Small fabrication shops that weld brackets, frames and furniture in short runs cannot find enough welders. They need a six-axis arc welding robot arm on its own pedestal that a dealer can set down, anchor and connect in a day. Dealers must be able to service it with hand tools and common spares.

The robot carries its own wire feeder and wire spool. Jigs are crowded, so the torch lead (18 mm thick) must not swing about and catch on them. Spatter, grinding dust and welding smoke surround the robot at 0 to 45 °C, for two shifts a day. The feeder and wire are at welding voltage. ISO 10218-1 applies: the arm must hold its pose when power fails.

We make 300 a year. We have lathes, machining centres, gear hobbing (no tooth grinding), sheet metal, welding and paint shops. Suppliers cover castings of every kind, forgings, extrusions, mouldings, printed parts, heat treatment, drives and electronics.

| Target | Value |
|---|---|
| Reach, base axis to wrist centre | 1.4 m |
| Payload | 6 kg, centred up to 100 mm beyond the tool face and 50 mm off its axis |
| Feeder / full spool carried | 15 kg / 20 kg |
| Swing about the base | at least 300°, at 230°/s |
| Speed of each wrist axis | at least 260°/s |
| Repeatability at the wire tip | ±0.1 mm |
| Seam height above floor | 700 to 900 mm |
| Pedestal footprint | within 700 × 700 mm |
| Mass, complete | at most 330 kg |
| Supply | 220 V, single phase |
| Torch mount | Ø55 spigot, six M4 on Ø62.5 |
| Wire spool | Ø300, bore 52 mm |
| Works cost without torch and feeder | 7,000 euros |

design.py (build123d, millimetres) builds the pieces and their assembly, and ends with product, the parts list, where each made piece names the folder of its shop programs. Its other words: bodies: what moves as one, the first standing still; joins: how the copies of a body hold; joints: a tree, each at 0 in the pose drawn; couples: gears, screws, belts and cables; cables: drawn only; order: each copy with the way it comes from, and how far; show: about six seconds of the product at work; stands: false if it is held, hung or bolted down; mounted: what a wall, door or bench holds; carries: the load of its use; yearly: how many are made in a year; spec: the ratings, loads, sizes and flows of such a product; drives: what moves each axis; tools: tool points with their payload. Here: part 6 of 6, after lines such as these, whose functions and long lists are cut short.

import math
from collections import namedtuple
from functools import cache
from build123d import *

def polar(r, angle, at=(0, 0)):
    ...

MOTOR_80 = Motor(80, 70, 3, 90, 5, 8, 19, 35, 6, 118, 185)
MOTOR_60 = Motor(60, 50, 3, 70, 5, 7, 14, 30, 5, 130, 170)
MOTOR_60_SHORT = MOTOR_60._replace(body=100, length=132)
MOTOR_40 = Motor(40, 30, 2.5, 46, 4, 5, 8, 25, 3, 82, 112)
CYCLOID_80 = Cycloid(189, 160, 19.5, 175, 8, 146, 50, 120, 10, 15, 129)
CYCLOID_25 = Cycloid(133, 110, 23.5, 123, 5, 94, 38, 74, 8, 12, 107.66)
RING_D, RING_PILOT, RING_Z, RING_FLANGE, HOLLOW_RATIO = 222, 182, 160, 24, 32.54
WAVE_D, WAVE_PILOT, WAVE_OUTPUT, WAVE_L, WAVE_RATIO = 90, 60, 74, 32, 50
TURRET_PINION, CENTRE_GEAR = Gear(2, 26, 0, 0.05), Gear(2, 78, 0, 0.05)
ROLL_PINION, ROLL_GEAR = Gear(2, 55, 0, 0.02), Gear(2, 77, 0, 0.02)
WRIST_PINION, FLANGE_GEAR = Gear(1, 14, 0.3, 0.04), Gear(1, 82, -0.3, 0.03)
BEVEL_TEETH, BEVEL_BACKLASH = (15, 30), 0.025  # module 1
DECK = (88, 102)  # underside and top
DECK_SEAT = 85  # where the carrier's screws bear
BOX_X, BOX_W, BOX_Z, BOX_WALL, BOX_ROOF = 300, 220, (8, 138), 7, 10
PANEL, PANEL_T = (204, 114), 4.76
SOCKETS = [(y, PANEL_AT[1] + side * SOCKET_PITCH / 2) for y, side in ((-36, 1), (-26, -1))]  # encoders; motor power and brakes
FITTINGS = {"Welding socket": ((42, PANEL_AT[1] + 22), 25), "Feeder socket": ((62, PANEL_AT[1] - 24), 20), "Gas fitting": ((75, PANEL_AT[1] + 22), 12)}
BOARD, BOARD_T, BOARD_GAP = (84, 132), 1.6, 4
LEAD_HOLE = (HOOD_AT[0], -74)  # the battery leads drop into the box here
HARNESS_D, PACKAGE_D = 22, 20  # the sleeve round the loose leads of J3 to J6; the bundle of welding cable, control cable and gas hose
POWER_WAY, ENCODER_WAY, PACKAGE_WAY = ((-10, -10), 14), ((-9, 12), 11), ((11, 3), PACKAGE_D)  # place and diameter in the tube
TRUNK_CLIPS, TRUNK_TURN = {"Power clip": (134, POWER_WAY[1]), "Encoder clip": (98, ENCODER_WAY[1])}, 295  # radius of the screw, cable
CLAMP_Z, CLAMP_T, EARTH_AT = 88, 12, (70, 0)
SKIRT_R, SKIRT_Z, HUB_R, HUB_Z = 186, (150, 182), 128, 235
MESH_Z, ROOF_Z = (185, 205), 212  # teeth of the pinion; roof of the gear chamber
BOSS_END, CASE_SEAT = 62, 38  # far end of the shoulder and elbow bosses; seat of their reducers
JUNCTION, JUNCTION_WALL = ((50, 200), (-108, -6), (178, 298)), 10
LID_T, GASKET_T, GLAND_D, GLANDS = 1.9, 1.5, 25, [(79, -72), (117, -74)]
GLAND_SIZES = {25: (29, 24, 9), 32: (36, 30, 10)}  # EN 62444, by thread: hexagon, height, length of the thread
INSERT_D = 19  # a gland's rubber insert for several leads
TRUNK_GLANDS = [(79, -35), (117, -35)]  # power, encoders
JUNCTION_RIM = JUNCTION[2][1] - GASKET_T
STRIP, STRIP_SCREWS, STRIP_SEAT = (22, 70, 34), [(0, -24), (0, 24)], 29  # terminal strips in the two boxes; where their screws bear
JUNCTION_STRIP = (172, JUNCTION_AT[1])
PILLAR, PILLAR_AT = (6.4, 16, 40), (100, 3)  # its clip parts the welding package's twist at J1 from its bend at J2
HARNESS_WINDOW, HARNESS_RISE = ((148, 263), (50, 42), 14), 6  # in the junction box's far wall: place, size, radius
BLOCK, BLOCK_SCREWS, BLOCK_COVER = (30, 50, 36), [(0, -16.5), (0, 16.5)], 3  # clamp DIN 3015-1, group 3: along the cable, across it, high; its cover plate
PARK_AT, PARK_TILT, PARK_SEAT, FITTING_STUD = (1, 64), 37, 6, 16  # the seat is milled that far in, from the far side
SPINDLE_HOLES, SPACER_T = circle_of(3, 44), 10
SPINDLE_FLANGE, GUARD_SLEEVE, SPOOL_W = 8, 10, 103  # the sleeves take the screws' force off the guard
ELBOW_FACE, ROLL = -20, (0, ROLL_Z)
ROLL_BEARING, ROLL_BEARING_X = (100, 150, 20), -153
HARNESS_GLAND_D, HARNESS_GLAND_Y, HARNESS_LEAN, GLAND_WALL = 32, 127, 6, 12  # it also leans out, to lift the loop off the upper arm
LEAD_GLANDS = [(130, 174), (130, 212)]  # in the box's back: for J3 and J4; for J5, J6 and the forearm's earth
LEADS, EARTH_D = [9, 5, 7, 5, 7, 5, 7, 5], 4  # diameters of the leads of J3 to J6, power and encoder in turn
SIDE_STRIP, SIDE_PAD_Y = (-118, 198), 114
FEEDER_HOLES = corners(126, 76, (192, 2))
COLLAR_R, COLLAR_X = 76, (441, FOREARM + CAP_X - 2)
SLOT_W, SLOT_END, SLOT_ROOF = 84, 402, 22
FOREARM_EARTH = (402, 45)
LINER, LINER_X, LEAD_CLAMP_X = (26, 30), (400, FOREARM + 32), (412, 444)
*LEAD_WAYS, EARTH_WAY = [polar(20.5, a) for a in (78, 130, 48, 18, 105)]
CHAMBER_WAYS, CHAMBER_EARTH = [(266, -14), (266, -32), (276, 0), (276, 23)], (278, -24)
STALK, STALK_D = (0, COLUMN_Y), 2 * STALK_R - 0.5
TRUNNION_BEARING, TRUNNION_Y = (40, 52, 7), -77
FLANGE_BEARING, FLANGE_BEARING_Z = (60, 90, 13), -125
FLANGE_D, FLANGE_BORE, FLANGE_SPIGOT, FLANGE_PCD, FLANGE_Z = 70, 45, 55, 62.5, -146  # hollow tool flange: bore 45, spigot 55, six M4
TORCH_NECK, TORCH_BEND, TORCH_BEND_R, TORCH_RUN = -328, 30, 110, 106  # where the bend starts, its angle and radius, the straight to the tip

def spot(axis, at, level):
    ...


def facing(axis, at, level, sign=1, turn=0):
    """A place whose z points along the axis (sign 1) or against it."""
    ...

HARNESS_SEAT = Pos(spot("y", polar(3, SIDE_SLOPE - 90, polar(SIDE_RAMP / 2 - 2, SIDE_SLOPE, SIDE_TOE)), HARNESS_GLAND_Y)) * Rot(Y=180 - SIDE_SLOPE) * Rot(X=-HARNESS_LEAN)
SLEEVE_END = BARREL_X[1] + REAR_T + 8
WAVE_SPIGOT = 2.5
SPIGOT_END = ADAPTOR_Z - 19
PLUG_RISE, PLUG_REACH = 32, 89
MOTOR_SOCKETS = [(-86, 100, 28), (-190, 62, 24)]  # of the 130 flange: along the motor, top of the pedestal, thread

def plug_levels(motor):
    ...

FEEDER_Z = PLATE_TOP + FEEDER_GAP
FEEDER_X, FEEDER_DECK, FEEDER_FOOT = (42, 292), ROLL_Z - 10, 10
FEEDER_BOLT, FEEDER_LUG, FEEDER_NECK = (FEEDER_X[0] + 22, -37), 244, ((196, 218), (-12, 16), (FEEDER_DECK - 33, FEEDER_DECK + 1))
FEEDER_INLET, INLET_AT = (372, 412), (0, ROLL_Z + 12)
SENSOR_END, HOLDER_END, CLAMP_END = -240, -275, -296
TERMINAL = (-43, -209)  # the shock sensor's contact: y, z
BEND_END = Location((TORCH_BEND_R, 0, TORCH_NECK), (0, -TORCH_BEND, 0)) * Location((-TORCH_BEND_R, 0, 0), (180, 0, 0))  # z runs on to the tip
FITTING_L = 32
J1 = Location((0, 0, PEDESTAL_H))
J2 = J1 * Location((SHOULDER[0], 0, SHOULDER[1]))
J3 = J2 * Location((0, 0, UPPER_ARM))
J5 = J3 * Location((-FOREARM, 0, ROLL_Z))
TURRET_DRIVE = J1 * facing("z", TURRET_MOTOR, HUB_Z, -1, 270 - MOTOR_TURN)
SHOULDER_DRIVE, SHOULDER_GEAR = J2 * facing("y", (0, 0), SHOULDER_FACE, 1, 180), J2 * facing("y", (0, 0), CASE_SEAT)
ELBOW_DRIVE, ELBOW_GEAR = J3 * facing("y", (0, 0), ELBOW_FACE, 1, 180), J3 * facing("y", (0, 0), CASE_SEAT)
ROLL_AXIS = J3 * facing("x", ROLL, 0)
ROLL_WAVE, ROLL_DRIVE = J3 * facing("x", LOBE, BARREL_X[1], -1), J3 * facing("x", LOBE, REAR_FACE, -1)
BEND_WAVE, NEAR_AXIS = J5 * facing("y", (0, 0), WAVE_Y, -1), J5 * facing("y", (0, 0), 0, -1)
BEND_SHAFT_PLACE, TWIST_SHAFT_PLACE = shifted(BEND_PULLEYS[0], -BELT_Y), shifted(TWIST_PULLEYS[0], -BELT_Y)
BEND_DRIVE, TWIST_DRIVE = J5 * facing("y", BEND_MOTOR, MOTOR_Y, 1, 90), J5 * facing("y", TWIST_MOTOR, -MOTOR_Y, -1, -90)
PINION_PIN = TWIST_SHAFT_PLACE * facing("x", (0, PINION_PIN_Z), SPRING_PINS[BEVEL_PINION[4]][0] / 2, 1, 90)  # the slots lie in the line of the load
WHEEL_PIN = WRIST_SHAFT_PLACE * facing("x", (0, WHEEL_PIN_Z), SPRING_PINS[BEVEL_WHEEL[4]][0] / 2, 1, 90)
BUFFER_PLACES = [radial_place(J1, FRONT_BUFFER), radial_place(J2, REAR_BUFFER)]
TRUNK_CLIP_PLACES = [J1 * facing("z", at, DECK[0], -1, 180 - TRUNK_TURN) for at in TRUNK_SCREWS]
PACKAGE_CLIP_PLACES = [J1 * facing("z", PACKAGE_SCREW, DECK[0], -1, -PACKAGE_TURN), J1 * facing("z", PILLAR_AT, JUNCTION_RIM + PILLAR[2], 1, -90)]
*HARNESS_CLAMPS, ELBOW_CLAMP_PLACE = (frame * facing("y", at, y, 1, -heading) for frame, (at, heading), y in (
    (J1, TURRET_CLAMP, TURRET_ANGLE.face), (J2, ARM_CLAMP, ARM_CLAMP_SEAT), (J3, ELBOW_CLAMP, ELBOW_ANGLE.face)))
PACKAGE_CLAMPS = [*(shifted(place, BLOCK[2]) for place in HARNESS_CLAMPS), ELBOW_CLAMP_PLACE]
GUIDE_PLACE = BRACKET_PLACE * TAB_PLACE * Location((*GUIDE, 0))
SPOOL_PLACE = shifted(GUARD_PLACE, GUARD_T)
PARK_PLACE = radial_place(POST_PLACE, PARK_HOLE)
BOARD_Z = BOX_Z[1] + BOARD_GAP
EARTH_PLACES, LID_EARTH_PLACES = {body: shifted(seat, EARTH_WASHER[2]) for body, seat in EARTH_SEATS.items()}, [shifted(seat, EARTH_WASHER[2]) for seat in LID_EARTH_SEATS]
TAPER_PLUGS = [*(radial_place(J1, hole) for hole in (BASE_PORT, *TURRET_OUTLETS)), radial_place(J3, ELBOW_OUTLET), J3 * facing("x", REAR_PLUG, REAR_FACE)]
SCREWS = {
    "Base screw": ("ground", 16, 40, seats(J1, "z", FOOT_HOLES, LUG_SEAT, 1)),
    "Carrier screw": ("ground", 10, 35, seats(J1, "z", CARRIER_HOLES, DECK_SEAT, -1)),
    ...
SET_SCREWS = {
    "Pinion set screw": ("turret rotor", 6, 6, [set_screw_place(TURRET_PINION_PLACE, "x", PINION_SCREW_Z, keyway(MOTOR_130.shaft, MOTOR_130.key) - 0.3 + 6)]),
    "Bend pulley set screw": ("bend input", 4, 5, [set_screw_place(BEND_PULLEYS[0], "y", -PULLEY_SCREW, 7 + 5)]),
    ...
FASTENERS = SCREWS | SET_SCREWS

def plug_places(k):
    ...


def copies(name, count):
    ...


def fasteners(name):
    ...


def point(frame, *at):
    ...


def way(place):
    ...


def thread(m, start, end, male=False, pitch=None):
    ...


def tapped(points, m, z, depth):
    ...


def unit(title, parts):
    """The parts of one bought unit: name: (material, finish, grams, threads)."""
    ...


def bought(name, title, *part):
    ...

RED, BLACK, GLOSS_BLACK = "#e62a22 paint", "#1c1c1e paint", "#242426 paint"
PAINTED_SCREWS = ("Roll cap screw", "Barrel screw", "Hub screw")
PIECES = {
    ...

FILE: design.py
    **bought("Package clamp", "hose clamp body DIN 3015-1, group 3, for 20 mm, two halves", "PP", "black plastic", 27),
    **bought("Clamp cover", "cover plate DIN 3015-1, group 3", "steel", "zinc steel", 33),
    **bought("Package clip", "cable clip 20, rubber-lined", "steel", "black rubber", 13), **bought("Tube guard", "insulating end bush for conduit, 49 x 45, rounded mouth", "PA6", "black plastic", 11),
    **bought("Power clip", "cable clip 14, rubber-lined", "steel", "black rubber", 9), **bought("Encoder clip", "cable clip 11, rubber-lined", "steel", "black rubber", 8),
    **unit("four-roll robot wire feeder, 24 V 80 W, 0.8 to 1.2 mm wire, with gas valve", {
        "Feeder frame": ("aluminium", BLACK, 3000, tapped(FEEDER_HOLES, 6, FEEDER_Z, FEEDER_FOOT) + tapped([FEEDER_BOLT], 10, FEEDER_LUG, -18)), "Feeder drive": ("steel", "zinc steel", 2100),
        "Feeder clamp bolt": ("steel", "zinc steel", 45, [thread(10, (0, 0, 0), (0, 0, -15), True)]), "Feeder ferrule": ("brass", "brass", 55)}),
    **unit("air-cooled robot MIG torch 350 A with insulating shock sensor", {
        "Shock sensor": ("aluminium", "#262626 rubber", 850), "Sensor terminal": ("brass", "nickel", 40), "Torch holder": ("brass", "chrome", 200),
        "Torch nut": ("PA6", "black plastic", 12), "Torch clamp": ("brass", "brass", 120), "Torch neck": ("copper", BLACK, 190), "Tip holder": ("brass", "brass", 90), "Gas nozzle": ("copper", "chrome", 58)}),
    **unit("spool hub for D300 spools, with friction brake", {"Spool spindle": ("steel", "blackened steel", 470, tapped(SPINDLE_HOLES, 6, 0, SPINDLE_FLANGE)), "Spool hub": ("PA6", "black plastic", 260)}),
    **{name: {"bought": f"ISO4762 M{m}x{length}", "finish": RED if name in PAINTED_SCREWS else "blackened steel"} for name, (_, m, length, _) in SCREWS.items()},
    **{name: {"bought": f"ISO4026 M{m}x{length}", "finish": "blackened steel"} for name, (_, m, length, _) in SET_SCREWS.items()},
}


def first(*names):
    return [name if name[-1].isdigit() else f"{name}-1" for name in names]


FEEDER = first("Feeder frame", "Feeder drive", "Feeder clamp bolt", "Feeder ferrule")
TORCH = first("Shock sensor", "Sensor terminal", "Torch holder", "Torch nut", "Torch clamp", "Torch neck", "Tip holder", "Gas nozzle")
BODIES = {
    "ground": first("Floor plate", "Column", "Top plate", "Base", "Turret reducer carrier", "Cable tube"),
    "turret": [*first("Turret", "Turret reducer case", "Turret O-ring", "Centre bearing outer ring", "Tube seal", "Junction grommet", "Guide nut", "Junction lid", "Junction gasket", "Shoulder buffer-1", "Spool post", "Spool bracket", "Guide plate",
                      "Wire guide", "Spool spacer", "Guard back", "Guard band", "Spool spindle", "Conduit fitting", "Terminal strip-1", "Earth terminal-6", "Earth nut-1", "Shoulder reducer case", "Shoulder O-ring"),
               *copies("Large motor", 2), *copies("Power plug", 2), *copies("Encoder plug", 2), *copies("Cable gland", 2), *copies("Trunk gland", 2),
               *first("Clip pillar", "Package clip-2", "Turret bracket", "Harness clamp-1", "Package clamp-1", "Clamp cover-1"),
               *copies("Large motor O-ring", 2), "Taper plug-2", "Taper plug-3", *copies("Guard sleeve", 3)],
    "centre gear": first("Centre gear", "Centre bearing inner ring"),
    "turret rotor": first("Large motor shaft-1", "Turret pinion"),
    "spool": first("Spool hub"),
    "shoulder rotor": first("Large motor shaft-2", "Shoulder input gear"),
    "upper arm": [*first("Upper arm", "Shoulder reducer output", "Elbow reducer output", "Elbow stop", "Elbow buffer", "Shoulder buffer-2", "Harness clamp-2", "Package clamp-2", "Clamp cover-2"), *copies("Grease plug", 2), *copies("Output O-ring", 2),
                  *copies("Shoulder washer", CYCLOID_80.out_count), *copies("Elbow washer", CYCLOID_25.out_count)],
    "elbow": [*first("Elbow", "Elbow reducer case", "Elbow O-ring", "Elbow motor", "Grease plug-3", "Elbow lid", "Elbow gasket", "Terminal strip-2", "Roll cap", "Roll seal", "Roll bearing outer ring", "Rear plate", "Tube seal-2", "Strain wave case-1", "Roll motor",
                     "Feeder plate", "Earth terminal-7", "Earth nut-2", *copies("Rear plate dowel", 2), "Elbow motor O-ring", "Roll motor O-ring", "Taper plug-4", "Taper plug-5"),
              *first("Harness gland", "Elbow bracket", "Package clamp-3", "Clamp cover-3"), *copies("Lead gland", 2),
              *copies("Insulating washer", 4), *copies("Insulating bush", 4), *copies("Feeder washer", 4), *FEEDER],
    "elbow rotor": first("Elbow motor shaft", "Elbow input gear"),
    "roll pinion": first("Roll pinion", "Strain wave output-1"),
    "roll rotor": first("Roll motor shaft", "Wave generator-1"),
    "forearm": first("Forearm", "Roll shaft", "Roll sleeve", "Roll gear", "Roll bearing inner ring", "Near cover", "Far cover", "Bend motor", "Bend motor plate", "Bend belt", "Twist motor", "Twist motor plate", "Twist belt",
                     "Strain wave case-2", "Trunnion bearing outer ring", *copies("Lead clamp", 2), "Torch liner", "Chamber grommet", "Bearing seat", *copies("Bend bearing outer ring", 2)),
    "bend input": first("Bend shaft", "Wave generator-2", "Bend pulley-1", "Key-1", "Key-2", *copies("Bend bearing inner ring", 2)),
    "bend rotor": first("Bend motor shaft", "Bend pulley-2"),
    "twist rotor": first("Twist motor shaft", "Twist motor pulley"),
    "wrist": [*first("Wrist", "Strain wave output-2", "Trunnion", "Trunnion bearing inner ring", "Lower bearing outer ring", "Upper bearing outer ring", "Wheel shim", "Pinion shim", "Bearing spacer", "End seal", "Wrist cap", "Flange seal", "Neck seal",
                     "Flange bearing outer ring"), *copies("Small bearing outer ring", 2)],
    "twist input": [*first("Twist shaft", "Twist pulley", "Small key", "Bevel pinion", "Pinion pin"), *copies("Small bearing inner ring", 2)],
    "wrist shaft": first("Wrist shaft", "Bevel wheel", "Wheel pin", "Lower bearing inner ring", "Upper bearing inner ring"),
    "flange": [*first("Tool flange", "Flange gear", "Flange bearing inner ring", "Torch adaptor", "Setting ring"), *copies("Torch dowel", 2), *TORCH],
}
for k, owner in enumerate(EARTH_PLACES, 1):
    BODIES[owner] += [f"Earth terminal-{k}", f"Earth washer-{k}"]
BODIES["turret"] += ["Earth washer-6", "Earth washer-8"]
BODIES["elbow"] += ["Earth washer-7", "Earth washer-9"]
for fastener, (owner, *_) in FASTENERS.items():
    BODIES[owner] += fasteners(fastener)

X, Y, Z = [1, 0, 0], [0, 1, 0], [0, 0, 1]
FRONT, NEAR, BELOW = [-1, 0, 0], [0, -1, 0], [0, 0, -1]


def hinge(name, on, moves, at, axis, limits=None, **more):
    return {"name": name, "type": "hinge", "on": on, "moves": moves, "at": at, "axis": axis, **({"range": limits} if limits else {}), **more}


def couple(follows, drive, ratio, a, b, **more):
    return {"follows": follows, "drive": drive, "ratio": ratio, "between": first(a, b), **more}


def put(names, direction, travel):
    return {"put": [n if n[0] == "@" else first(n)[0] for n in ([names] if isinstance(names, str) else names)], "from": direction, "travel": travel}


def rings(name, direction, travel, k=1):
    return put([f"{name} inner ring-{k}", f"{name} outer ring-{k}"], direction, travel)


def drive_in(*names, beyond=2):
    """The steps that fit these screws; those that look the same way go in together."""
    steps = []
    for name in names:
        _, _, length, places = FASTENERS[name]
        ways = [way(place) for place in places]
        for direction in [w for k, w in enumerate(ways) if w not in ways[:k]]:
            steps.append(put([copy for copy, w in zip(fasteners(name), ways) if w == direction], direction, length + beyond))
    return steps


def group(name, *steps):
    return {"group": name, "steps": [{"put": steps[0] if isinstance(steps[0], list) else first(steps[0])}, *steps[1:]]}


def fitted(name, nut, axis):
    return [put(name, axis, 35), put(nut, [-v for v in axis], 35)]


def earth_lug(k, direction, travel):
    return [put(f"Earth washer-{k}", direction, travel), put(f"Earth terminal-{k}", direction, travel)]


def taper_plug(k):
    return put(f"Taper plug-{k + 1}", way(TAPER_PLUGS[k]), 12)


def sideways(place):
    return way(place * facing("x", (0, 0), 0))


def clamped(k, screw):
    halves = [f"Harness clamp-{k}"] * (k <= len(HARNESS_CLAMPS)) + [f"Package clamp-{k}", f"Clamp cover-{k}"]
    return [*(put(name, Y, 8) for name in halves), *drive_in(screw)]


def plugged(k):
    return [put(f"{name}-{k + 1}", way(plug_places(n)[k]), 16) for n, name in enumerate(("Power plug", "Encoder plug"))]


ORDER = [
    {"put": ["Floor plate-1"]}, put("Column", Z, 20), put("Top plate", Z, 20), put(["Base dowel", "Base diamond pin"], Z, 20),
    group("centre gear", "Centre gear", rings("Centre bearing", Z, 14)),  # the gear comes loose with its reducer, and stands on the press's anvil for this
    group("turret reducer", first("Turret reducer case", "Turret reducer carrier"), put("Turret O-ring", Z, 60), put("Tube O-ring", BELOW, 10), put("@centre gear", Z, 56)),
    group("base", "Base", put("Turret stop", Z, 36), put("Turret buffer", Z, 26), *drive_in("Base zero mark"), taper_plug(0), put([*TRUNK_CLIPS, "Package clip-1"], BELOW, 10), *drive_in("Trunk clip screw"),
          put(copies("Board spacer", 4), Z, 8), put("Battery board", Z, 8), *drive_in("Board screw"), put("Battery hood", Z, 30), *drive_in("Hood screw")),
    group("turret", "Turret", put("Tube seal", BELOW, 90), put("@turret reducer", BELOW, 80), *drive_in("Ring screw", "Turret zero mark"),
          put("@base", BELOW, 50), *drive_in("Carrier screw"), put("Cable tube", BELOW, 245), *drive_in("Tube screw"), put("Cable clamp", BELOW, 25),
          *earth_lug(1, BELOW, 12), *drive_in("Base earth screw"), put("Earth washer-2", Z, 70), {"put": ["Earth terminal-2"], "path": [[0, 0, 4], [20, 0, 0], [0, 0, 66]]}, *drive_in("Turret earth screw"),
          taper_plug(1), taper_plug(2), put("Shoulder buffer-1", way(BUFFER_PLACES[0]), 16),
          put("Junction grommet", Y, 14), put("Tube guard", Z, 15), put(copies("Cable gland", 2) + copies("Trunk gland", 2), Z, 12), put("Terminal strip-1", Z, 70), *drive_in("Turret strip screw")),
    put("@turret", Z, 20), *drive_in("Base screw"), put("Turret bracket", Y, 40), *drive_in("Turret bracket screw"),
    group("panel", "Connector plate", put(["Encoder socket", "Power socket"], X, 20), *drive_in("Socket screw"), *[step for name in FITTINGS for step in fitted(name, f"{name} nut", X)]),
    put("@panel", X, 40), *drive_in("Panel screw"),
    group("turret drive", first("Large motor-1", "Large motor shaft-1"), put("Turret pinion", BELOW, 45), *drive_in("Pinion set screw")),
    put("Large motor O-ring-1", Z, 5), put("@turret drive", Z, 65), *drive_in("Turret motor screw"), *plugged(0),
    group("shoulder reducer", first("Shoulder reducer case", "Shoulder reducer output", "Shoulder input gear"), put("Shoulder O-ring", NEAR, 40), put("Output O-ring-1", Y, 5)),
    put("@shoulder reducer", Y, 70), *drive_in("Shoulder case screw"), put("Large motor O-ring-2", NEAR, 5), put(["Large motor-2", "Large motor shaft-2"], NEAR, 60), *drive_in("Shoulder motor screw", "Shoulder gear screw"), *plugged(1),
    group("upper arm", "Upper arm", put("Shoulder buffer-2", way(BUFFER_PLACES[1]), 16)),
    put("@upper arm", Y, 30), put(copies("Shoulder washer", CYCLOID_80.out_count), Y, 26), *drive_in("Shoulder output screw", "Arm zero mark"), put(copies("Grease plug", 2), Y, 40),
    put("Elbow stop", NEAR, 45), put("Elbow buffer", NEAR, 52), *earth_lug(5, Y, 8), *drive_in("Arm earth screw"),

    group("elbow reducer", first("Elbow reducer case", "Elbow reducer output", "Elbow input gear"), put("Elbow O-ring", NEAR, 50), put("Output O-ring-2", Y, 5)),
    group("roll shaft", "Roll shaft", put("Roll sleeve", X, 20)),
    group("roll cap", "Roll cap", put("Roll seal", X, 18), *drive_in("Cap zero mark")),
    group("elbow", "Elbow", *drive_in("Elbow zero mark", "Barrel screw"), *earth_lug(3, Y, 60), *drive_in("Elbow earth screw"),
          put("Grease plug-3", FRONT, 16), taper_plug(3), put("Harness gland", way(HARNESS_SEAT), 14), put(copies("Lead gland", 2), X, 12), put("Terminal strip-2", Y, 40), *drive_in("Elbow strip screw"),
          put("@elbow reducer", Y, 85), *drive_in("Elbow case screw"),
          put("Elbow motor O-ring", NEAR, 5), put(["Elbow motor", "Elbow motor shaft"], NEAR, 40), *drive_in("Elbow motor screw", "Elbow gear screw"),
          rings("Roll bearing", FRONT, 45), put("@roll cap", FRONT, 20), *drive_in("Roll cap screw"), put("@roll shaft", FRONT, 135), put("Roll gear", X, 95), *drive_in("Roll gear screw"), put(copies("Rear plate dowel", 2), X, 12)),
    put("@elbow", NEAR, 15), put(copies("Elbow washer", CYCLOID_25.out_count), Y, 26), *drive_in("Elbow output screw"),

    group("flange", "Wrist cap", put("Flange seal", Z, 25), rings("Flange bearing", Z, 15), put("Tool flange", BELOW, 25), put("Flange gear", Z, 6), *drive_in("Flange gear screw", "Flange zero mark", "Wrist cap zero mark")),
    group("wrist shaft", "Wrist shaft", rings("Lower bearing", Z, 95), put("Bearing spacer", Z, 90), rings("Upper bearing", Z, 22), put("Bevel wheel", Z, 16), put("Wheel pin", way(WHEEL_PIN), 20)),
    group("wrist", "Wrist", put(["Strain wave case-2", "Strain wave output-2"], Y, 35), *drive_in("Ear screw", "Wrist zero mark"), put("Wheel shim", Z, 48), put("@wrist shaft", Z, 140), put("End seal", Z, 10),
          put("Neck seal", BELOW, 25), put("@flange", BELOW, 30), *drive_in("Wrist cap screw", "Wrist grease screw", "Bevel grease screw")),
    group("twist shaft", "Twist shaft", put("Bevel pinion", Y, 14), put("Pinion pin", way(PINION_PIN), 16)),
    group("trunnion", "Trunnion", rings("Trunnion bearing", Y, 20), put("Pinion shim", Y, 12), rings("Small bearing", Y, 12), rings("Small bearing", NEAR, 8, 2), put("@twist shaft", Y, 44), put("Small key", sideways(TWIST_SHAFT_PLACE), 6)),
    group("bend shaft", "Bend shaft", rings("Bend bearing", NEAR, 30), rings("Bend bearing", Y, 32, 2), put("Bearing seat", Y, 44), put("Key-1", sideways(BEND_SHAFT_PLACE), 8), put("Key-2", sideways(BEND_SHAFT_PLACE), 8),
          put("Wave generator-2", NEAR, 24), *drive_in("Bend generator screw")),
    group("bend drive", first("Bend motor", "Bend motor shaft"), put("Bend pulley-2", Y, 30), *drive_in("Bend motor set screw"), put("Bend motor plate", Y, 35), *drive_in("Bend motor screw")),
    group("twist drive", first("Twist motor", "Twist motor shaft"), put("Twist motor pulley", NEAR, 25), *drive_in("Twist motor set screw"), put("Twist motor plate", NEAR, 30), *drive_in("Twist motor screw")),
    group("forearm", "Forearm", *drive_in("Forearm zero mark", "Hub screw"), {"put": ["@wrist"], "path": [[0, -WAVE_SPIGOT - 0.5, 0], [-130, 0, 0]]}, put("@bend shaft", Y, 54), *drive_in("Bend reducer screw"),
          put("Bend pulley-1", Y, 25), *drive_in("Bend pulley set screw"), put("@trunnion", NEAR, 30), *drive_in("Trunnion screw"),
          put("Twist pulley", NEAR, 25), *drive_in("Twist pulley set screw"), put("@bend drive", Y, 150), *drive_in("Bend plate screw"), put("@twist drive", NEAR, 130), *drive_in("Twist plate screw"),
          *earth_lug(4, NEAR, 8), *drive_in("Forearm earth screw"), put("Lead clamp-1", X, 56), put("Lead clamp-2", X, 24), put("Chamber grommet", BELOW, 12),
          # The belts are endless: each goes over its pulleys' rims while its motor is slid in; the motor is then drawn out and its plate tightened
          {"put": ["Bend belt-1"], "in_place": "wound"}, {"put": ["Twist belt-1"], "in_place": "wound"}, put("Near cover", NEAR, 28), *drive_in("Near cover screw"), put("Far cover", Y, 28), *drive_in("Far cover screw")),
    put("@forearm", FRONT, 15), *drive_in("Forearm screw"),
    group("roll motor", first("Roll motor", "Roll motor shaft"), put("Wave generator-1", FRONT, 24), *drive_in("Roll generator screw")),
    group("roll drive", "Rear plate", put("Tube seal-2", X, 12), put(["Strain wave case-1", "Strain wave output-1"], FRONT, 6), *drive_in("Roll reducer screw"), put("Roll pinion", FRONT, 6), *drive_in("Roll pinion screw"),
          taper_plug(4), put("Roll motor O-ring", X, 5), put("@roll motor", X, 42), *drive_in("Roll motor screw")),
    put("@roll drive", X, 70), *drive_in("Mesh jack screw", "Rear plate screw"), put("Torch liner", X, 200),

    put("Clip pillar", Z, 8), put("Package clip-2", Z, 8), *drive_in("Pillar screw"), *clamped(1, "Turret clamp screw"), *clamped(2, "Arm clamp screw"),
    group("elbow lid", "Elbow lid", put("Earth washer-9", Y, 4), *drive_in("Elbow lid earth screw"), *earth_lug(7, NEAR, 12), put("Earth nut-2", NEAR, 12)),
    put("Elbow gasket", Y, 5), put("@elbow lid", Y, 40), *drive_in("Elbow lid screw"),
    group("lid", "Junction lid", put("Earth washer-8", Z, 4), *drive_in("Junction lid earth screw"), *earth_lug(6, BELOW, 12), put("Earth nut-1", BELOW, 12)),
    put("Junction gasket", Z, 5), put("@lid", Z, 40), *drive_in("Junction lid screw"),
    put("Feeder plate", Z, 8), put("Elbow bracket", Y, 40), *drive_in("Shelf screw", "Elbow bracket screw"), *clamped(3, "Elbow clamp screw"),
    put(copies("Insulating washer", 4), Z, 6), put(copies("Insulating bush", 4), BELOW, 12), put(FEEDER, Z, 15),
    put(copies("Feeder washer", 4), BELOW, 6), *drive_in("Feeder screw"),
    group("adaptor", "Torch adaptor", put("Torch dowel-1", BELOW, 30), put("Torch dowel-2", Z, 12)),
    put("@adaptor", BELOW, 8), *drive_in("Adaptor screw"), put("Setting ring", BELOW, 22), put(TORCH, BELOW, 20), *drive_in("Sensor screw", beyond=8),
    group("post", "Spool post", put("Conduit fitting", way(PARK_PLACE), FITTING_STUD + 4)), put("@post", NEAR, 10), *drive_in("Post screw"),
    group("bracket", "Spool bracket", put("Guide plate", [-v for v in way(GUIDE_PLACE)], 6), put("Wire guide", way(GUIDE_PLACE), 18), put("Guide nut", [-v for v in way(GUIDE_PLACE)], 10)),
    put("@bracket", NEAR, 10), *drive_in("Bracket screw"),
    group("guard", "Guard back", put("Guard band", NEAR, 6)),
    put("Spool spacer", NEAR, 6), put("@guard", NEAR, 6), put(copies("Guard sleeve", 3), NEAR, 6), put(["Spool spindle", "Spool hub"], NEAR, 6), *drive_in("Spindle screw"),
]

# ---------------------------------------------------------------- cables
def on(body, frame, *points):
    return [(body, (frame * Location(p)).position) for p in points]


def bent(r, corners):
    """(body, point, heading) along straight runs that are bent at each corner, to the radius r where the runs allow it."""
    ahead = [b - a for (_, a), (_, b) in zip(corners, corners[1:])]
    slopes = [0, *(math.tan(math.radians(u.get_angle(v)) / 2) for u, v in zip(ahead, ahead[1:])), 0]
    room = [run.length * 0.97 / (a + b + 1e-9) for run, a, b in zip(ahead, slopes, slopes[1:])]
    course = [(*corners[0], ahead[0].normalized())]
    for k, (body, at) in enumerate(corners[1:-1]):
        u, v, slope, radius = ahead[k].normalized(), ahead[k + 1].normalized(), slopes[k + 1], min(r, room[k], room[k + 1])
        if slope > 0.01:
            course.append((body, at - u * radius * slope, u))
        if slope > 0.35:
            course.append((body, at + (v - u).normalized() * radius * (math.hypot(1, slope) - 1), (u + v).normalized()))
        course.append((body, at + v * radius * slope, v))
    return course + [(*corners[-1], ahead[-1].normalized())]


def beside(course, offset):
    """The same course, that far to one side."""
    shifted_course, side, last = [], Vector(offset), course[0][2]
    for body, at, heading in course:
        side, last = side - (last + heading) * (side.dot(heading) / (1 + last.dot(heading))), heading
        shifted_course.append((body, at + side, heading))
    return shifted_course


def through(body, clamp):
    """The course through a block clamp."""
    return [(body, at, Plane(clamp).x_dir) for _, at in on(body, clamp, *[(end * BLOCK[0] / 2, 0, BLOCK[2] / 2) for end in (-1, 1)])]


def lead_to(body, clamp, *reaches):
    """Corners on a block clamp's line."""
    return on(body, clamp, *[(reach, 0, BLOCK[2] / 2) for reach in reaches])


def bight(body, frame, at, heading, drift=0):
    """The middle of a free loop."""
    return [(*on(body, frame, at)[0], Vector(spot("y", polar(1, heading), drift)).normalized())]


def laid(d, course, finish="black rubber"):
    return {"d": d, "finish": finish, "through": [[body, [round(v, 2) for v in at], [round(v, 4) for v in heading]] for body, at, heading in course]}


def cable(d, *runs):
    return laid(d, bent(4 * d, [corner for run in runs for corner in run]))


def from_lug(body, lug, straight, *runs):
    start = on(body, lug, (20, 0, 3), (20 + straight, 0, 3))
    return laid(EARTH_D, bent(4 * EARTH_D, start + [corner for run in runs for corner in run]), EARTH_COLOURS)


def earth_lead(body, straight, *runs):
    """From the lug under that link's earth screw."""
    return from_lug(body, EARTH_PLACES[body], straight, *runs)


def trunk(k, tube, d, lane, low, top):
    """From a multipole socket to its clip, in a loop round the base, up the cable tube and over in an arch to its gland."""
    (x, y), socket, gland = tube, SOCKETS[1 - k], TRUNK_GLANDS[k]
    clip = (TRUNK_CLIP_PLACES[k] * Location((d / 2 + 10, 0, d / 2 + 2))).position - J1.position
    held = [(*polar(reach, TRUNK_TURN + 90, (clip.X, clip.Y)), clip.Z) for reach in (45, -35)]
    loop = [(*polar(math.hypot(clip.X, clip.Y) + 8, TRUNK_TURN - 50), clip.Z - 10), *((*polar(LOOP_R, a), low) for a in (205, 170, 138)), (*polar(LOOP_R - 8, 111), low), (*polar(78, 94), low)]
    return cable(d, on("ground", J1, (SOCKET_BACK, *socket), (245, *socket), (175, lane, clip.Z - 4), *held, *loop, (x, y, low), (x, y, 100)),
                 on("turret", J1, (x, y, 200), (x, y, top), (*gland, top), (*gland, GLAND_FOOT)))


def cores(d, gland, tier):
    """A trunk's cores, out of their jacket, from its gland to the terminal strip."""
    return cable(d, on("turret", J1, (*gland, GLAND_FOOT), (*gland, STRIP_TIERS[tier]), (STRIP_X, gland[1], STRIP_TIERS[tier])))


def welding_line(d, name, depth, offset, finish):
    """From its fitting in the connector plate to the feeder, in the package of three."""
    (y, z), (x0, y0, z0) = FITTINGS[name][0], Vector(PACKAGE_START) + Vector(offset)
    start = bent(4 * d, on("ground", J1, (BOX_X + PANEL_T - depth, y, z), (250, y, z), (x0 + 25, y0, z0), (x0, y0, z0)))
    return laid(d, start + beside(PACKAGE, offset)[1:], finish)


def gland_lead(d, motor, plug, turns, side):
    """From a plug of the J1 or J2 motor through its gland to the terminal strip."""
    (x, y), rise, tier = GLANDS[1 - motor], MOTOR_SOCKETS[plug][2] + PLUG_RISE, STRIP_TIERS[1 - motor]
    return cable(d, on("turret", plug_places(plug)[motor], (PLUG_REACH, 0, rise), (PLUG_REACH + 4 * d, 0, rise)),
                 on("turret", J1, *turns, (x, y + side, 385), (x, y + side, tier), (STRIP_X, y + side, tier)))


def in_insert(gland, d, turn):
    return polar((INSERT_D - d) / 2 - 0.2, turn, LEAD_GLANDS[gland])


def elbow_lead(pole, x, *runs):
    """From the elbow's terminal strip out through a gland in the back of its box."""
    y, z = in_insert(pole // 4, LEADS[pole], LEAD_TURNS[pole])
    return cable(LEADS[pole], on("elbow", J3, (SIDE_STRIP_X, y, z), (x, y, z)), *runs)


def into_plug(body, drive, motor, plug, height=24):
    z, top = plug_levels(motor)[plug], motor.side / 2 + 7
    return on(body, drive, (0, top + height, z), (0, top, z))


def sleeve_entry(y, z, x):
    """Back from the roll sleeve and round the liner, with slack for the turn of J4."""
    return [(y, z, SLEEVE_END - 10), (y, z, SLEEVE_END + 14), (2.2 * y, 2.2 * z, x), *[(70, 40, x)] * (y < 15)]


def wrist_lead(pole, x, drive, motor, plug):
    """Through the roll sleeve beside the liner, along the forearm's slot, and up through the chamber's grommet."""
    (y, z), hole, end = LEAD_WAYS[pole - 4], CHAMBER_WAYS[pole - 4], into_plug("forearm", drive, motor, plug)[1]
    return elbow_lead(pole, x, on("elbow", ROLL_AXIS, *sleeve_entry(y, z, x)[::-1]),
                      on("forearm", J5, (COLLAR_X[0], y, z), (LINER_X[0] - 15, y, z), (hole[0] + 50, hole[1], -5), (*hole, -5), (*hole, end[1].Z - J5.position.Z)), [end])


EARTH_COLOURS = "green and yellow plastic"
SOCKET_BACK, PACKAGE_AT = BOX_X + PANEL_T - 14, PACKAGE_WAY[0]
GLAND_FOOT, LOOP_R = JUNCTION_RIM - GLAND_SIZES[GLAND_D][2], 129
STRIP_X, STRIP_TIERS, STRIP_TOP, SIDE_STRIP_X = JUNCTION_STRIP[0] - STRIP[0] / 2, (HUB_Z + 7, HUB_Z + 19), HUB_Z + STRIP[2], SIDE_STRIP[0] + STRIP[0] / 2
LEAD_TURNS, EARTH_POLE = (200, 285, 0, 70, 60, 345, 205, 135), in_insert(1, EARTH_D, 285)  # where each lead lies in its gland's insert
HARNESS_X, HARNESS_Z, HARNESS_START = HARNESS_WINDOW[0][0], HARNESS_WINDOW[0][1] + HARNESS_RISE, JUNCTION[1][1] + 1 - CLAMP_T
_, HARNESS_MOUTH, HARNESS_END = GLAND_SIZES[HARNESS_GLAND_D]
# Free loops: 620 over J2 and 455 over J3 leave room for bends of R165 and R135 in every pose; the thickest lead in the sleeve is 9
HARNESS = [*bent(3.4 * HARNESS_D, on("turret", J1, (HARNESS_X, HARNESS_START, HARNESS_Z), (HARNESS_X, 36, HARNESS_Z), (240, 112, 208)) + lead_to("turret", HARNESS_CLAMPS[0], -72, -BLOCK[0] / 2))[:-1],
           *through("turret", HARNESS_CLAMPS[0]), *bight("turret", J2, (16, 170, -25), 111, -0.18), *through("upper arm", HARNESS_CLAMPS[1]), *bight("upper arm", J3, (45, 142, -76), 117),
           *[(body, at, -Plane(HARNESS_SEAT).z_dir) for body, at in on("elbow", J3 * HARNESS_SEAT, (0, 0, HARNESS_MOUTH), (0, 0, -HARNESS_END))]]
# 0.9 m between the two clips take the twist of J1. Free loops: 620 over J2 and 490 over J3 leave room for bends of R165 and R115
PACKAGE_START, PILLAR_WAY = (185, 30, DECK[0] - PACKAGE_D / 2 - 2), (PILLAR_AT[1] - PACKAGE_D / 2 - 10, JUNCTION_RIM + PILLAR[2] + PACKAGE_D / 2 + 2)
PACKAGE = [*bent(55, [*on("ground", J1, PACKAGE_START), *on("ground", PACKAGE_CLIP_PLACES[0], *[(PACKAGE_D / 2 + 10, reach, PACKAGE_D / 2 + 2) for reach in (53, -45)]),
                      *on("ground", J1, *[(*polar(r, a), z) for r, a, z in ((136, 95, 68), (130, 135, 68), (112, 175, 60), (104, 215, 34), (128, 272, 28))], (*PACKAGE_AT, 28), (*PACKAGE_AT, 100)),
                      *on("turret", J1, (*PACKAGE_AT, 250), (PACKAGE_AT[0] + 3, *PILLAR_WAY), (140, *PILLAR_WAY), (270, 130, 235)), *lead_to("turret", PACKAGE_CLAMPS[0], -90, -BLOCK[0] / 2)])[:-1],
           *through("turret", PACKAGE_CLAMPS[0]), *bight("turret", J2, (16, 170 + BLOCK[2], -25), 111, -0.18), *through("upper arm", PACKAGE_CLAMPS[1]), *bight("upper arm", J3, (76, 177, -56), 110),
           *bent(55, lead_to("elbow", PACKAGE_CLAMPS[2], -BLOCK[0] / 2, 75) + on("elbow", J3, (78, 70, 265), (78, 28, 265)))]
# The rails come from the control cabinet and the welding source, which stand apart, to the connector plate on the base.
#   Motors: three phases and earth from each of six servo amplifiers, 220 V: J1, J2 10 A (24 A peak, 1.5 mm2); J3 5.5 A (13 A, 1 mm2, two poles a phase);
#     J4 2.8 A, J5 1.6 A, J6 1.1 A (8.5 A at most, 0.5 mm2). Power socket, power trunk, terminal strips, harness, each motor's power lead.
#     J1 and J2 take the socket's six large poles; J3 to J6 (15) and the six brakes (12) take 27 of its 36 small ones. A power plug uses 6 of its 7.
#     J1 and J2 branch off at the turret's strip; the other cores run on unbroken, and trunks and harness are drawn as ending there
#   Earth: from the power socket to its own screw in the base; on by a core in the power trunk and the harness to both terminal strips,
#     and from there by leads to screws in turret, upper arm, elbow, forearm and both lids, and by a core in each power lead to the motor's case.
#     The upper arm's lead leaves the harness's sleeve at the arm's clamp.
#   Brakes: 24 V, 3.5 A in all, from the amplifiers' six brake outputs, a pair in each power lead; they close without current.
#   Encoders: 5 V, 0.9 A in all, and an RS-485 pair each to its amplifier. Encoder socket, encoder trunk, terminal strips, harness, each encoder lead.
#     Each amplifier has its breaker, and reads the thermal protector in its motor's winding by a further pair in the encoder lead:
#     six poles and a screen an axis fill the encoder socket's 42; with the battery pair an encoder plug uses 9 of its 10, and J3 to J6 in all 57 of the 60 in the elbow's strip.
#   Encoder back-up: 3.6 V, 0.4 mA, from the battery board; the battery lead joins it to the encoder trunk at the encoder socket.
#   Welding: 350 A at 31.5 V and 35 % duty, 50 mm2, welding socket to feeder and on by the torch cable; it returns by the work's own clamp.
#   Feeder: 24 V, 4 A for its motor and gas valve, and the shock sensor's 24 V loop, from the feeder socket by the control cable.
#   Stop: the buttons on cabinet and pendant and the shock sensor open the cabinet's safety relay, which cuts the amplifiers and the brake rail.
CABLES = [
    trunk(0, *POWER_WAY, -58, 14, 430), cores(7, TRUNK_GLANDS[0], 0),  # power and brakes: 1.1 m between clip and gland, 155 degrees of twist a metre
    trunk(1, *ENCODER_WAY, -30, 44, 440), cores(6, TRUNK_GLANDS[1], 1),  # encoders
    cable(4, on("ground", J1, (LEAD_HOLE[0], -BOARD[1] / 2 + 6, BOARD_Z + 6), (*LEAD_HOLE, BOARD_Z + 6), (*LEAD_HOLE, SOCKETS[0][1]), (270, -58, SOCKETS[0][1]), (SOCKET_BACK, -58, SOCKETS[0][1]))),  # battery lead
    earth_lead("ground", 40, on("ground", J1, (190, 0, DECK_SEAT - 6), (262, -10, SOCKETS[1][1] + 10), (SOCKET_BACK, -10, SOCKETS[1][1] + 10))),
    earth_lead("turret", 16, on("turret", J1, (117, -88, 282), (165, -88, 282), (165, -88, STRIP_TOP))),
    earth_lead("elbow", 24, on("elbow", J3, (-93, SIDE_PAD_Y + 5, 222), (SIDE_STRIP_X, SIDE_PAD_Y + 5, 222))),
    earth_lead("forearm", 18, on("forearm", J5, (364, -62, FOREARM_EARTH[1]), (296, -62, FOREARM_EARTH[1]), (*CHAMBER_EARTH, FOREARM_EARTH[1]), (*CHAMBER_EARTH, 8), (330, CHAMBER_EARTH[1], 8), (LINER_X[0] - 15, *EARTH_WAY), (COLLAR_X[0], *EARTH_WAY)),
               on("elbow", ROLL_AXIS, *sleeve_entry(*EARTH_WAY, 20)), on("elbow", J3, (20, *EARTH_POLE), (SIDE_STRIP_X, *EARTH_POLE))),
    earth_lead("upper arm", 12, on("upper arm", HARNESS_CLAMPS[1], (-26, 6, 12), (-BLOCK[0] / 2 + 3, 6, 12))),
    # The lids' leads are long enough to lay each lid aside.
    from_lug("turret", LID_EARTH_PLACES[0], 42, on("turret", J1, (184, -24, 292), (179, -72, 284), (179, -72, STRIP_TOP))),
    from_lug("elbow", LID_EARTH_PLACES[1], 72, on("elbow", J3, (-143, 146, 158), (-143, 144, 224), (SIDE_STRIP_X - STRIP[0], 144, 224))),
    welding_line(14, "Welding socket", 30, (0, -3.1, 0), "black rubber"),
    welding_line(6, "Feeder socket", 16, (0, 6.4, -3), "black rubber"),
    welding_line(6, "Gas fitting", 22, (0, 6.4, 3), "black plastic"),
    gland_lead(8, 0, 0, [(235, 20, 370)], 4.5),
    gland_lead(7, 0, 1, [(225, -30, 440)], -4.5),
    gland_lead(8, 1, 0, [(5, -70, 470)], 4.5),
    gland_lead(7, 1, 1, [(-33, -145, 480), (0, -92, 435)], -4.5),
    laid(HARNESS_D, HARNESS),
    *[cable(5, on("turret", J1, (HARNESS_X + side, HARNESS_START, HARNESS_Z), (HARNESS_X + side, y + 14, HARNESS_Z), (STRIP_X, y, STRIP_TOP - 4))) for side, y in ((4, -48), (-4, -60))],  # its cores, power and encoders

    *[cable(5, on("elbow", J3 * HARNESS_SEAT, (0, side, -HARNESS_END), (0, side, -22)), on("elbow", J3, (SIDE_STRIP[0] - 5, HARNESS_GLAND_Y + side, SIDE_STRIP[1] - STRIP[1] / 2))) for side in (4, -4)],
    elbow_lead(0, -8, on("elbow", J3, (-20, -75, 104)), into_plug("elbow", ELBOW_DRIVE, MOTOR_80, 0, 34)),
    elbow_lead(1, 2, on("elbow", J3, (-8, -80, 109)), into_plug("elbow", ELBOW_DRIVE, MOTOR_80, 1, 34)),
    elbow_lead(2, 12, on("elbow", J3, (40, -66, 124), (48, -72, 76)), into_plug("elbow", ROLL_DRIVE, MOTOR_60, 0, 36)),
    elbow_lead(3, 22, on("elbow", J3, (80, -66, 128), (90, -72, 76)), into_plug("elbow", ROLL_DRIVE, MOTOR_60, 1, 36)),
    wrist_lead(4, 10, BEND_DRIVE, MOTOR_60_SHORT, 0),
    wrist_lead(5, 30, BEND_DRIVE, MOTOR_60_SHORT, 1),
    wrist_lead(6, -10, TWIST_DRIVE, MOTOR_40, 0),
    wrist_lead(7, 0, TWIST_DRIVE, MOTOR_40, 1),
    laid(18, bent(60, [*on("elbow", J3, (FEEDER_X[0], *ROLL), (SLEEVE_END, *ROLL)), *on("forearm", J5, (SLOT_END - 17, 0, 0), (315, 0, -23), (200, 0, -18)), *on("wrist", J5, (0, 0, 55)),
                       *on("flange", J5, (0, 0, FLANGE_Z), (0, 0, SPIGOT_END - 3))])),  # torch cable: current, wire, gas and the sensor's pair
    cable(9, on("flange", J5, (1.5, TERMINAL[0] - 4, TERMINAL[1]), (46, TERMINAL[0] - 4, TERMINAL[1] - 22), (58, -9, CLAMP_END + 10), (22, -9, CLAMP_END + 10))),  # nozzle's touch-sensing lead
    laid(11, [(body, Vector(at), Vector(heading).normalized()) for body, at, heading in (
        ("elbow", point(J3, FEEDER_INLET[1], *INLET_AT), (1, 0, 0)), ("elbow", point(J1, 467, 16, 1198), (0.84, 0.06, -0.53)), ("turret", point(J1, 722, 39, 333), (-0.56, -0.2, -0.8)),
        ("turret", point(J1, 429, -72, 171), (-0.93, -0.34, -0.15)), ("turret", point(PARK_PLACE, 0, 0, FITTING_L), [-v for v in way(PARK_PLACE)]))]),  # wire conduit, long enough to reach the wire guide in every pose
]

product = {
    "name": "Six-axis arc welding robot, 1.4 m reach, 6 kg",
    "yearly": 300,
    "pieces": PIECES,
    "bodies": BODIES,
    "joins": [
        ["Column-1", "Floor plate-1", "weld"], ["Top plate-1", "Column-1", "weld"],  # MAG fillet welds all round
        ["Guard band-1", "Guard back-1", "glue"],  # solvent cement
        # The wrist shaft slides home with its bearings, in a retaining compound that lets them be drawn again
        *[[*first(a, b), "glue"] for a, b in (("Lower bearing outer ring", "Wrist"), ("Upper bearing outer ring", "Wrist"), ("Upper bearing inner ring", "Wrist shaft"))],
        # So do the stop pins, which are replaced after a crash, and the trunnion's thin ring, which a press fit would rob of its clearance
        [*first("Turret stop", "Base"), "glue"], [*first("Elbow stop", "Upper arm"), "glue"], [*first("Trunnion bearing inner ring", "Trunnion"), "glue"],
        # Plain dowels are m6 in H7 holes; spring pins and seals are sold 0.3 to 0.5 over their bores; all are drawn at their nominal size
        *[[*first(a, b), "press"] for a, b in (
            ("Base dowel-1", "Top plate"), ("Base diamond pin", "Top plate"), ("Rear plate dowel-1", "Elbow"), ("Rear plate dowel-2", "Elbow"), ("Torch dowel-1", "Torch adaptor"), ("Torch dowel-2", "Torch adaptor"),
            ("Pinion pin", "Twist shaft"), ("Pinion pin", "Bevel pinion"), ("Wheel pin", "Wrist shaft"), ("Wheel pin", "Bevel wheel"),
            ("Cable clamp", "Cable tube"), ("Lead clamp-1", "Forearm"), ("Lead clamp-2", "Forearm"), ("Torch liner", "Lead clamp-1"), ("Torch liner", "Lead clamp-2"), ("Chamber grommet", "Forearm"),
            ("Junction grommet", "Turret"), ("Tube guard", "Cable tube"), ("Turret buffer", "Turret stop"), ("Elbow buffer", "Elbow stop"),
            ("Tube seal-1", "Turret"), ("Tube seal-2", "Rear plate"), ("Roll seal", "Roll cap"), ("Flange seal", "Wrist cap"), ("End seal", "Wrist"), ("Roll sleeve", "Roll shaft"), ("Neck seal", "Wrist"),
            ("Centre bearing inner ring", "Centre gear"), ("Small bearing outer ring-1", "Trunnion"), ("Small bearing outer ring-2", "Trunnion"),
            ("Lower bearing inner ring", "Wrist shaft"), ("Bend bearing inner ring-1", "Bend shaft"), ("Bend bearing inner ring-2", "Bend shaft"))],
    ],
    "joints": [
        hinge("J1", "ground", "turret", point(J1, 0, 0, RING_Z), Z, [-170, 170]),
        hinge("J2", "turret", "upper arm", point(J2, 0, BOSS_END, 0), NEAR, [-42, 155]),
        hinge("J3", "upper arm", "elbow", point(J3, 0, BOSS_END, 0), NEAR, [-80, 80]),
        hinge("J4", "elbow", "forearm", point(ROLL_AXIS, 0, 0, ROLL_BEARING_X + 10), FRONT, [-150, 150]),
        hinge("J5", "forearm", "wrist", point(J5), Y, [-40, 195]),  # 130 down to 105 up from the straight wrist
        hinge("J6", "wrist", "flange", point(J5, 0, 0, FLANGE_BEARING_Z + 6), BELOW, [-220, 220]),
        hinge("centre gear", "turret", "centre gear", point(J1, 0, 0, ROOF_Z), Z),
        hinge("turret rotor", "turret", "turret rotor", point(TURRET_DRIVE), Z),
        hinge("shoulder rotor", "turret", "shoulder rotor", point(SHOULDER_DRIVE), NEAR),
        hinge("elbow rotor", "elbow", "elbow rotor", point(ELBOW_DRIVE), NEAR),
        hinge("roll pinion", "elbow", "roll pinion", point(ROLL_WAVE, 0, 0, 20), FRONT),
        hinge("roll rotor", "elbow", "roll rotor", point(ROLL_DRIVE), FRONT),
        hinge("bend input", "forearm", "bend input", point(BEND_WAVE), Y),
        hinge("bend rotor", "forearm", "bend rotor", point(BEND_DRIVE), Y),
        hinge("wrist shaft", "wrist", "wrist shaft", point(J5, *STALK, -60), BELOW),
        hinge("twist input", "wrist", "twist input", point(J5, 0, TRUNNION_Y, 0), NEAR),
        hinge("twist rotor", "forearm", "twist rotor", point(TWIST_DRIVE), NEAR),
        hinge("spool", "turret", "spool", point(SPOOL_PLACE, 0, 0, 50), NEAR, holds_by=first("Spool spindle", "Spool hub")),
    ],
    "couples": [
        couple("centre gear", "J1", -HOLLOW_RATIO, "Centre gear", "Turret reducer carrier", unit=True),
        couple("turret rotor", "centre gear", -CENTRE_GEAR.teeth / TURRET_PINION.teeth, "Turret pinion", "Centre gear"),
        couple("shoulder rotor", "J2", CYCLOID_80.ratio, "Shoulder input gear", "Shoulder reducer output", unit=True),
        couple("elbow rotor", "J3", -CYCLOID_25.ratio, "Elbow input gear", "Elbow reducer output", unit=True),
        couple("roll pinion", "J4", -ROLL_GEAR.teeth / ROLL_PINION.teeth, "Roll pinion", "Roll gear"),
        couple("roll rotor", "roll pinion", -WAVE_RATIO, "Wave generator-1", "Strain wave output-1", unit=True),
        couple("bend input", "J5", -WAVE_RATIO, "Wave generator-2", "Strain wave output-2", unit=True),
        {"follows": "bend rotor", "drive": "bend input", "between": ["Bend pulley-2", "Bend pulley-1"], "belt": "Bend belt-1"},
        couple("wrist shaft", "J6", -FLANGE_GEAR.teeth / WRIST_PINION.teeth, "Wrist shaft", "Flange gear"),
        couple("twist input", "wrist shaft", -BEVEL_TEETH[1] / BEVEL_TEETH[0], "Bevel pinion", "Bevel wheel"),
        {"follows": "twist rotor", "drive": "twist input", "between": ["Twist motor pulley-1", "Twist pulley-1"], "belt": "Twist belt-1"},
    ],
    # Torques: the motor's times the ratio and efficiency, or the reducer's rating where that is less; J6's peak is what its bevel gears and their bearings bear.
    "drives": [
        {"joint": "J1", "by": ["Large motor-1", "Large motor shaft-1"], "rated": 490, "peak": 1225, "speed": 259, "brake": True},
        {"joint": "J2", "by": ["Large motor-2", "Large motor shaft-2"], "rated": 784, "peak": 1960, "speed": 160, "brake": True},
        {"joint": "J3", "by": first("Elbow motor", "Elbow motor shaft"), "rated": 245, "peak": 612, "speed": 296, "brake": True},
        {"joint": "J4", "by": first("Roll motor", "Roll motor shaft"), "rated": 34, "peak": 76, "speed": 294, "brake": True},
        {"joint": "J5", "by": first("Bend motor", "Bend motor shaft"), "rated": 22, "peak": 56, "speed": 294, "brake": True},
        {"joint": "J6", "by": first("Twist motor", "Twist motor shaft"), "rated": 11, "peak": 22, "speed": 427, "brake": True, "with": "J5"},
    ],
    "tools": [{"on": "Tool flange-1", "at": point(J5, 0, 0, FLANGE_Z), "payload_kg": 6}],
    "cables": CABLES,
    "order": ORDER,
    "show": [
        {"move": {"J1": -45, "J2": 18, "J3": 5, "J4": 25, "J5": 25, "J6": -120}, "seconds": 1.2},
        {"move": {"J1": -35, "J2": 42, "J3": 6, "J4": 30, "J5": 45, "J6": -110}, "seconds": 0.9},
        {"move": {"J1": 0, "J2": 30, "J3": 24, "J4": 0, "J5": 54, "J6": 0, "spool": 90}, "seconds": 1.3, "steady": True},
        {"move": {"J1": 35, "J2": 42, "J3": 6, "J4": -30, "J5": 45, "J6": 110, "spool": 180}, "seconds": 1.3, "steady": True},
        {"move": {"J1": 20, "J2": -10, "J3": -15, "J4": -70, "J5": 90, "J6": 130}, "seconds": 0.9},
        {"move": {"J1": 0, "J2": 0, "J3": 0, "J4": 0, "J5": 0, "J6": 0}, "seconds": 0.8},
    ],
    "carries": [{"on": ["Tool flange-1"], "newtons": 60}, {"on": ["Feeder plate-1"], "newtons": 150}, {"on": ["Spool hub-1"], "newtons": 200}],
    "stands": False,
    "mounted": ["Floor plate-1"],  # by four M16 floor anchors, which belong to the site
    "spec": {"grams": 285000, "volts": 220, "flows": [{"of": "argon", "bar": 0.1, "in": point(J5, 0, 0, SPIGOT_END - 8), "out": point(J5 * BEND_END, 5.5, 0, TORCH_RUN - 12), "bore": 2}]},
}
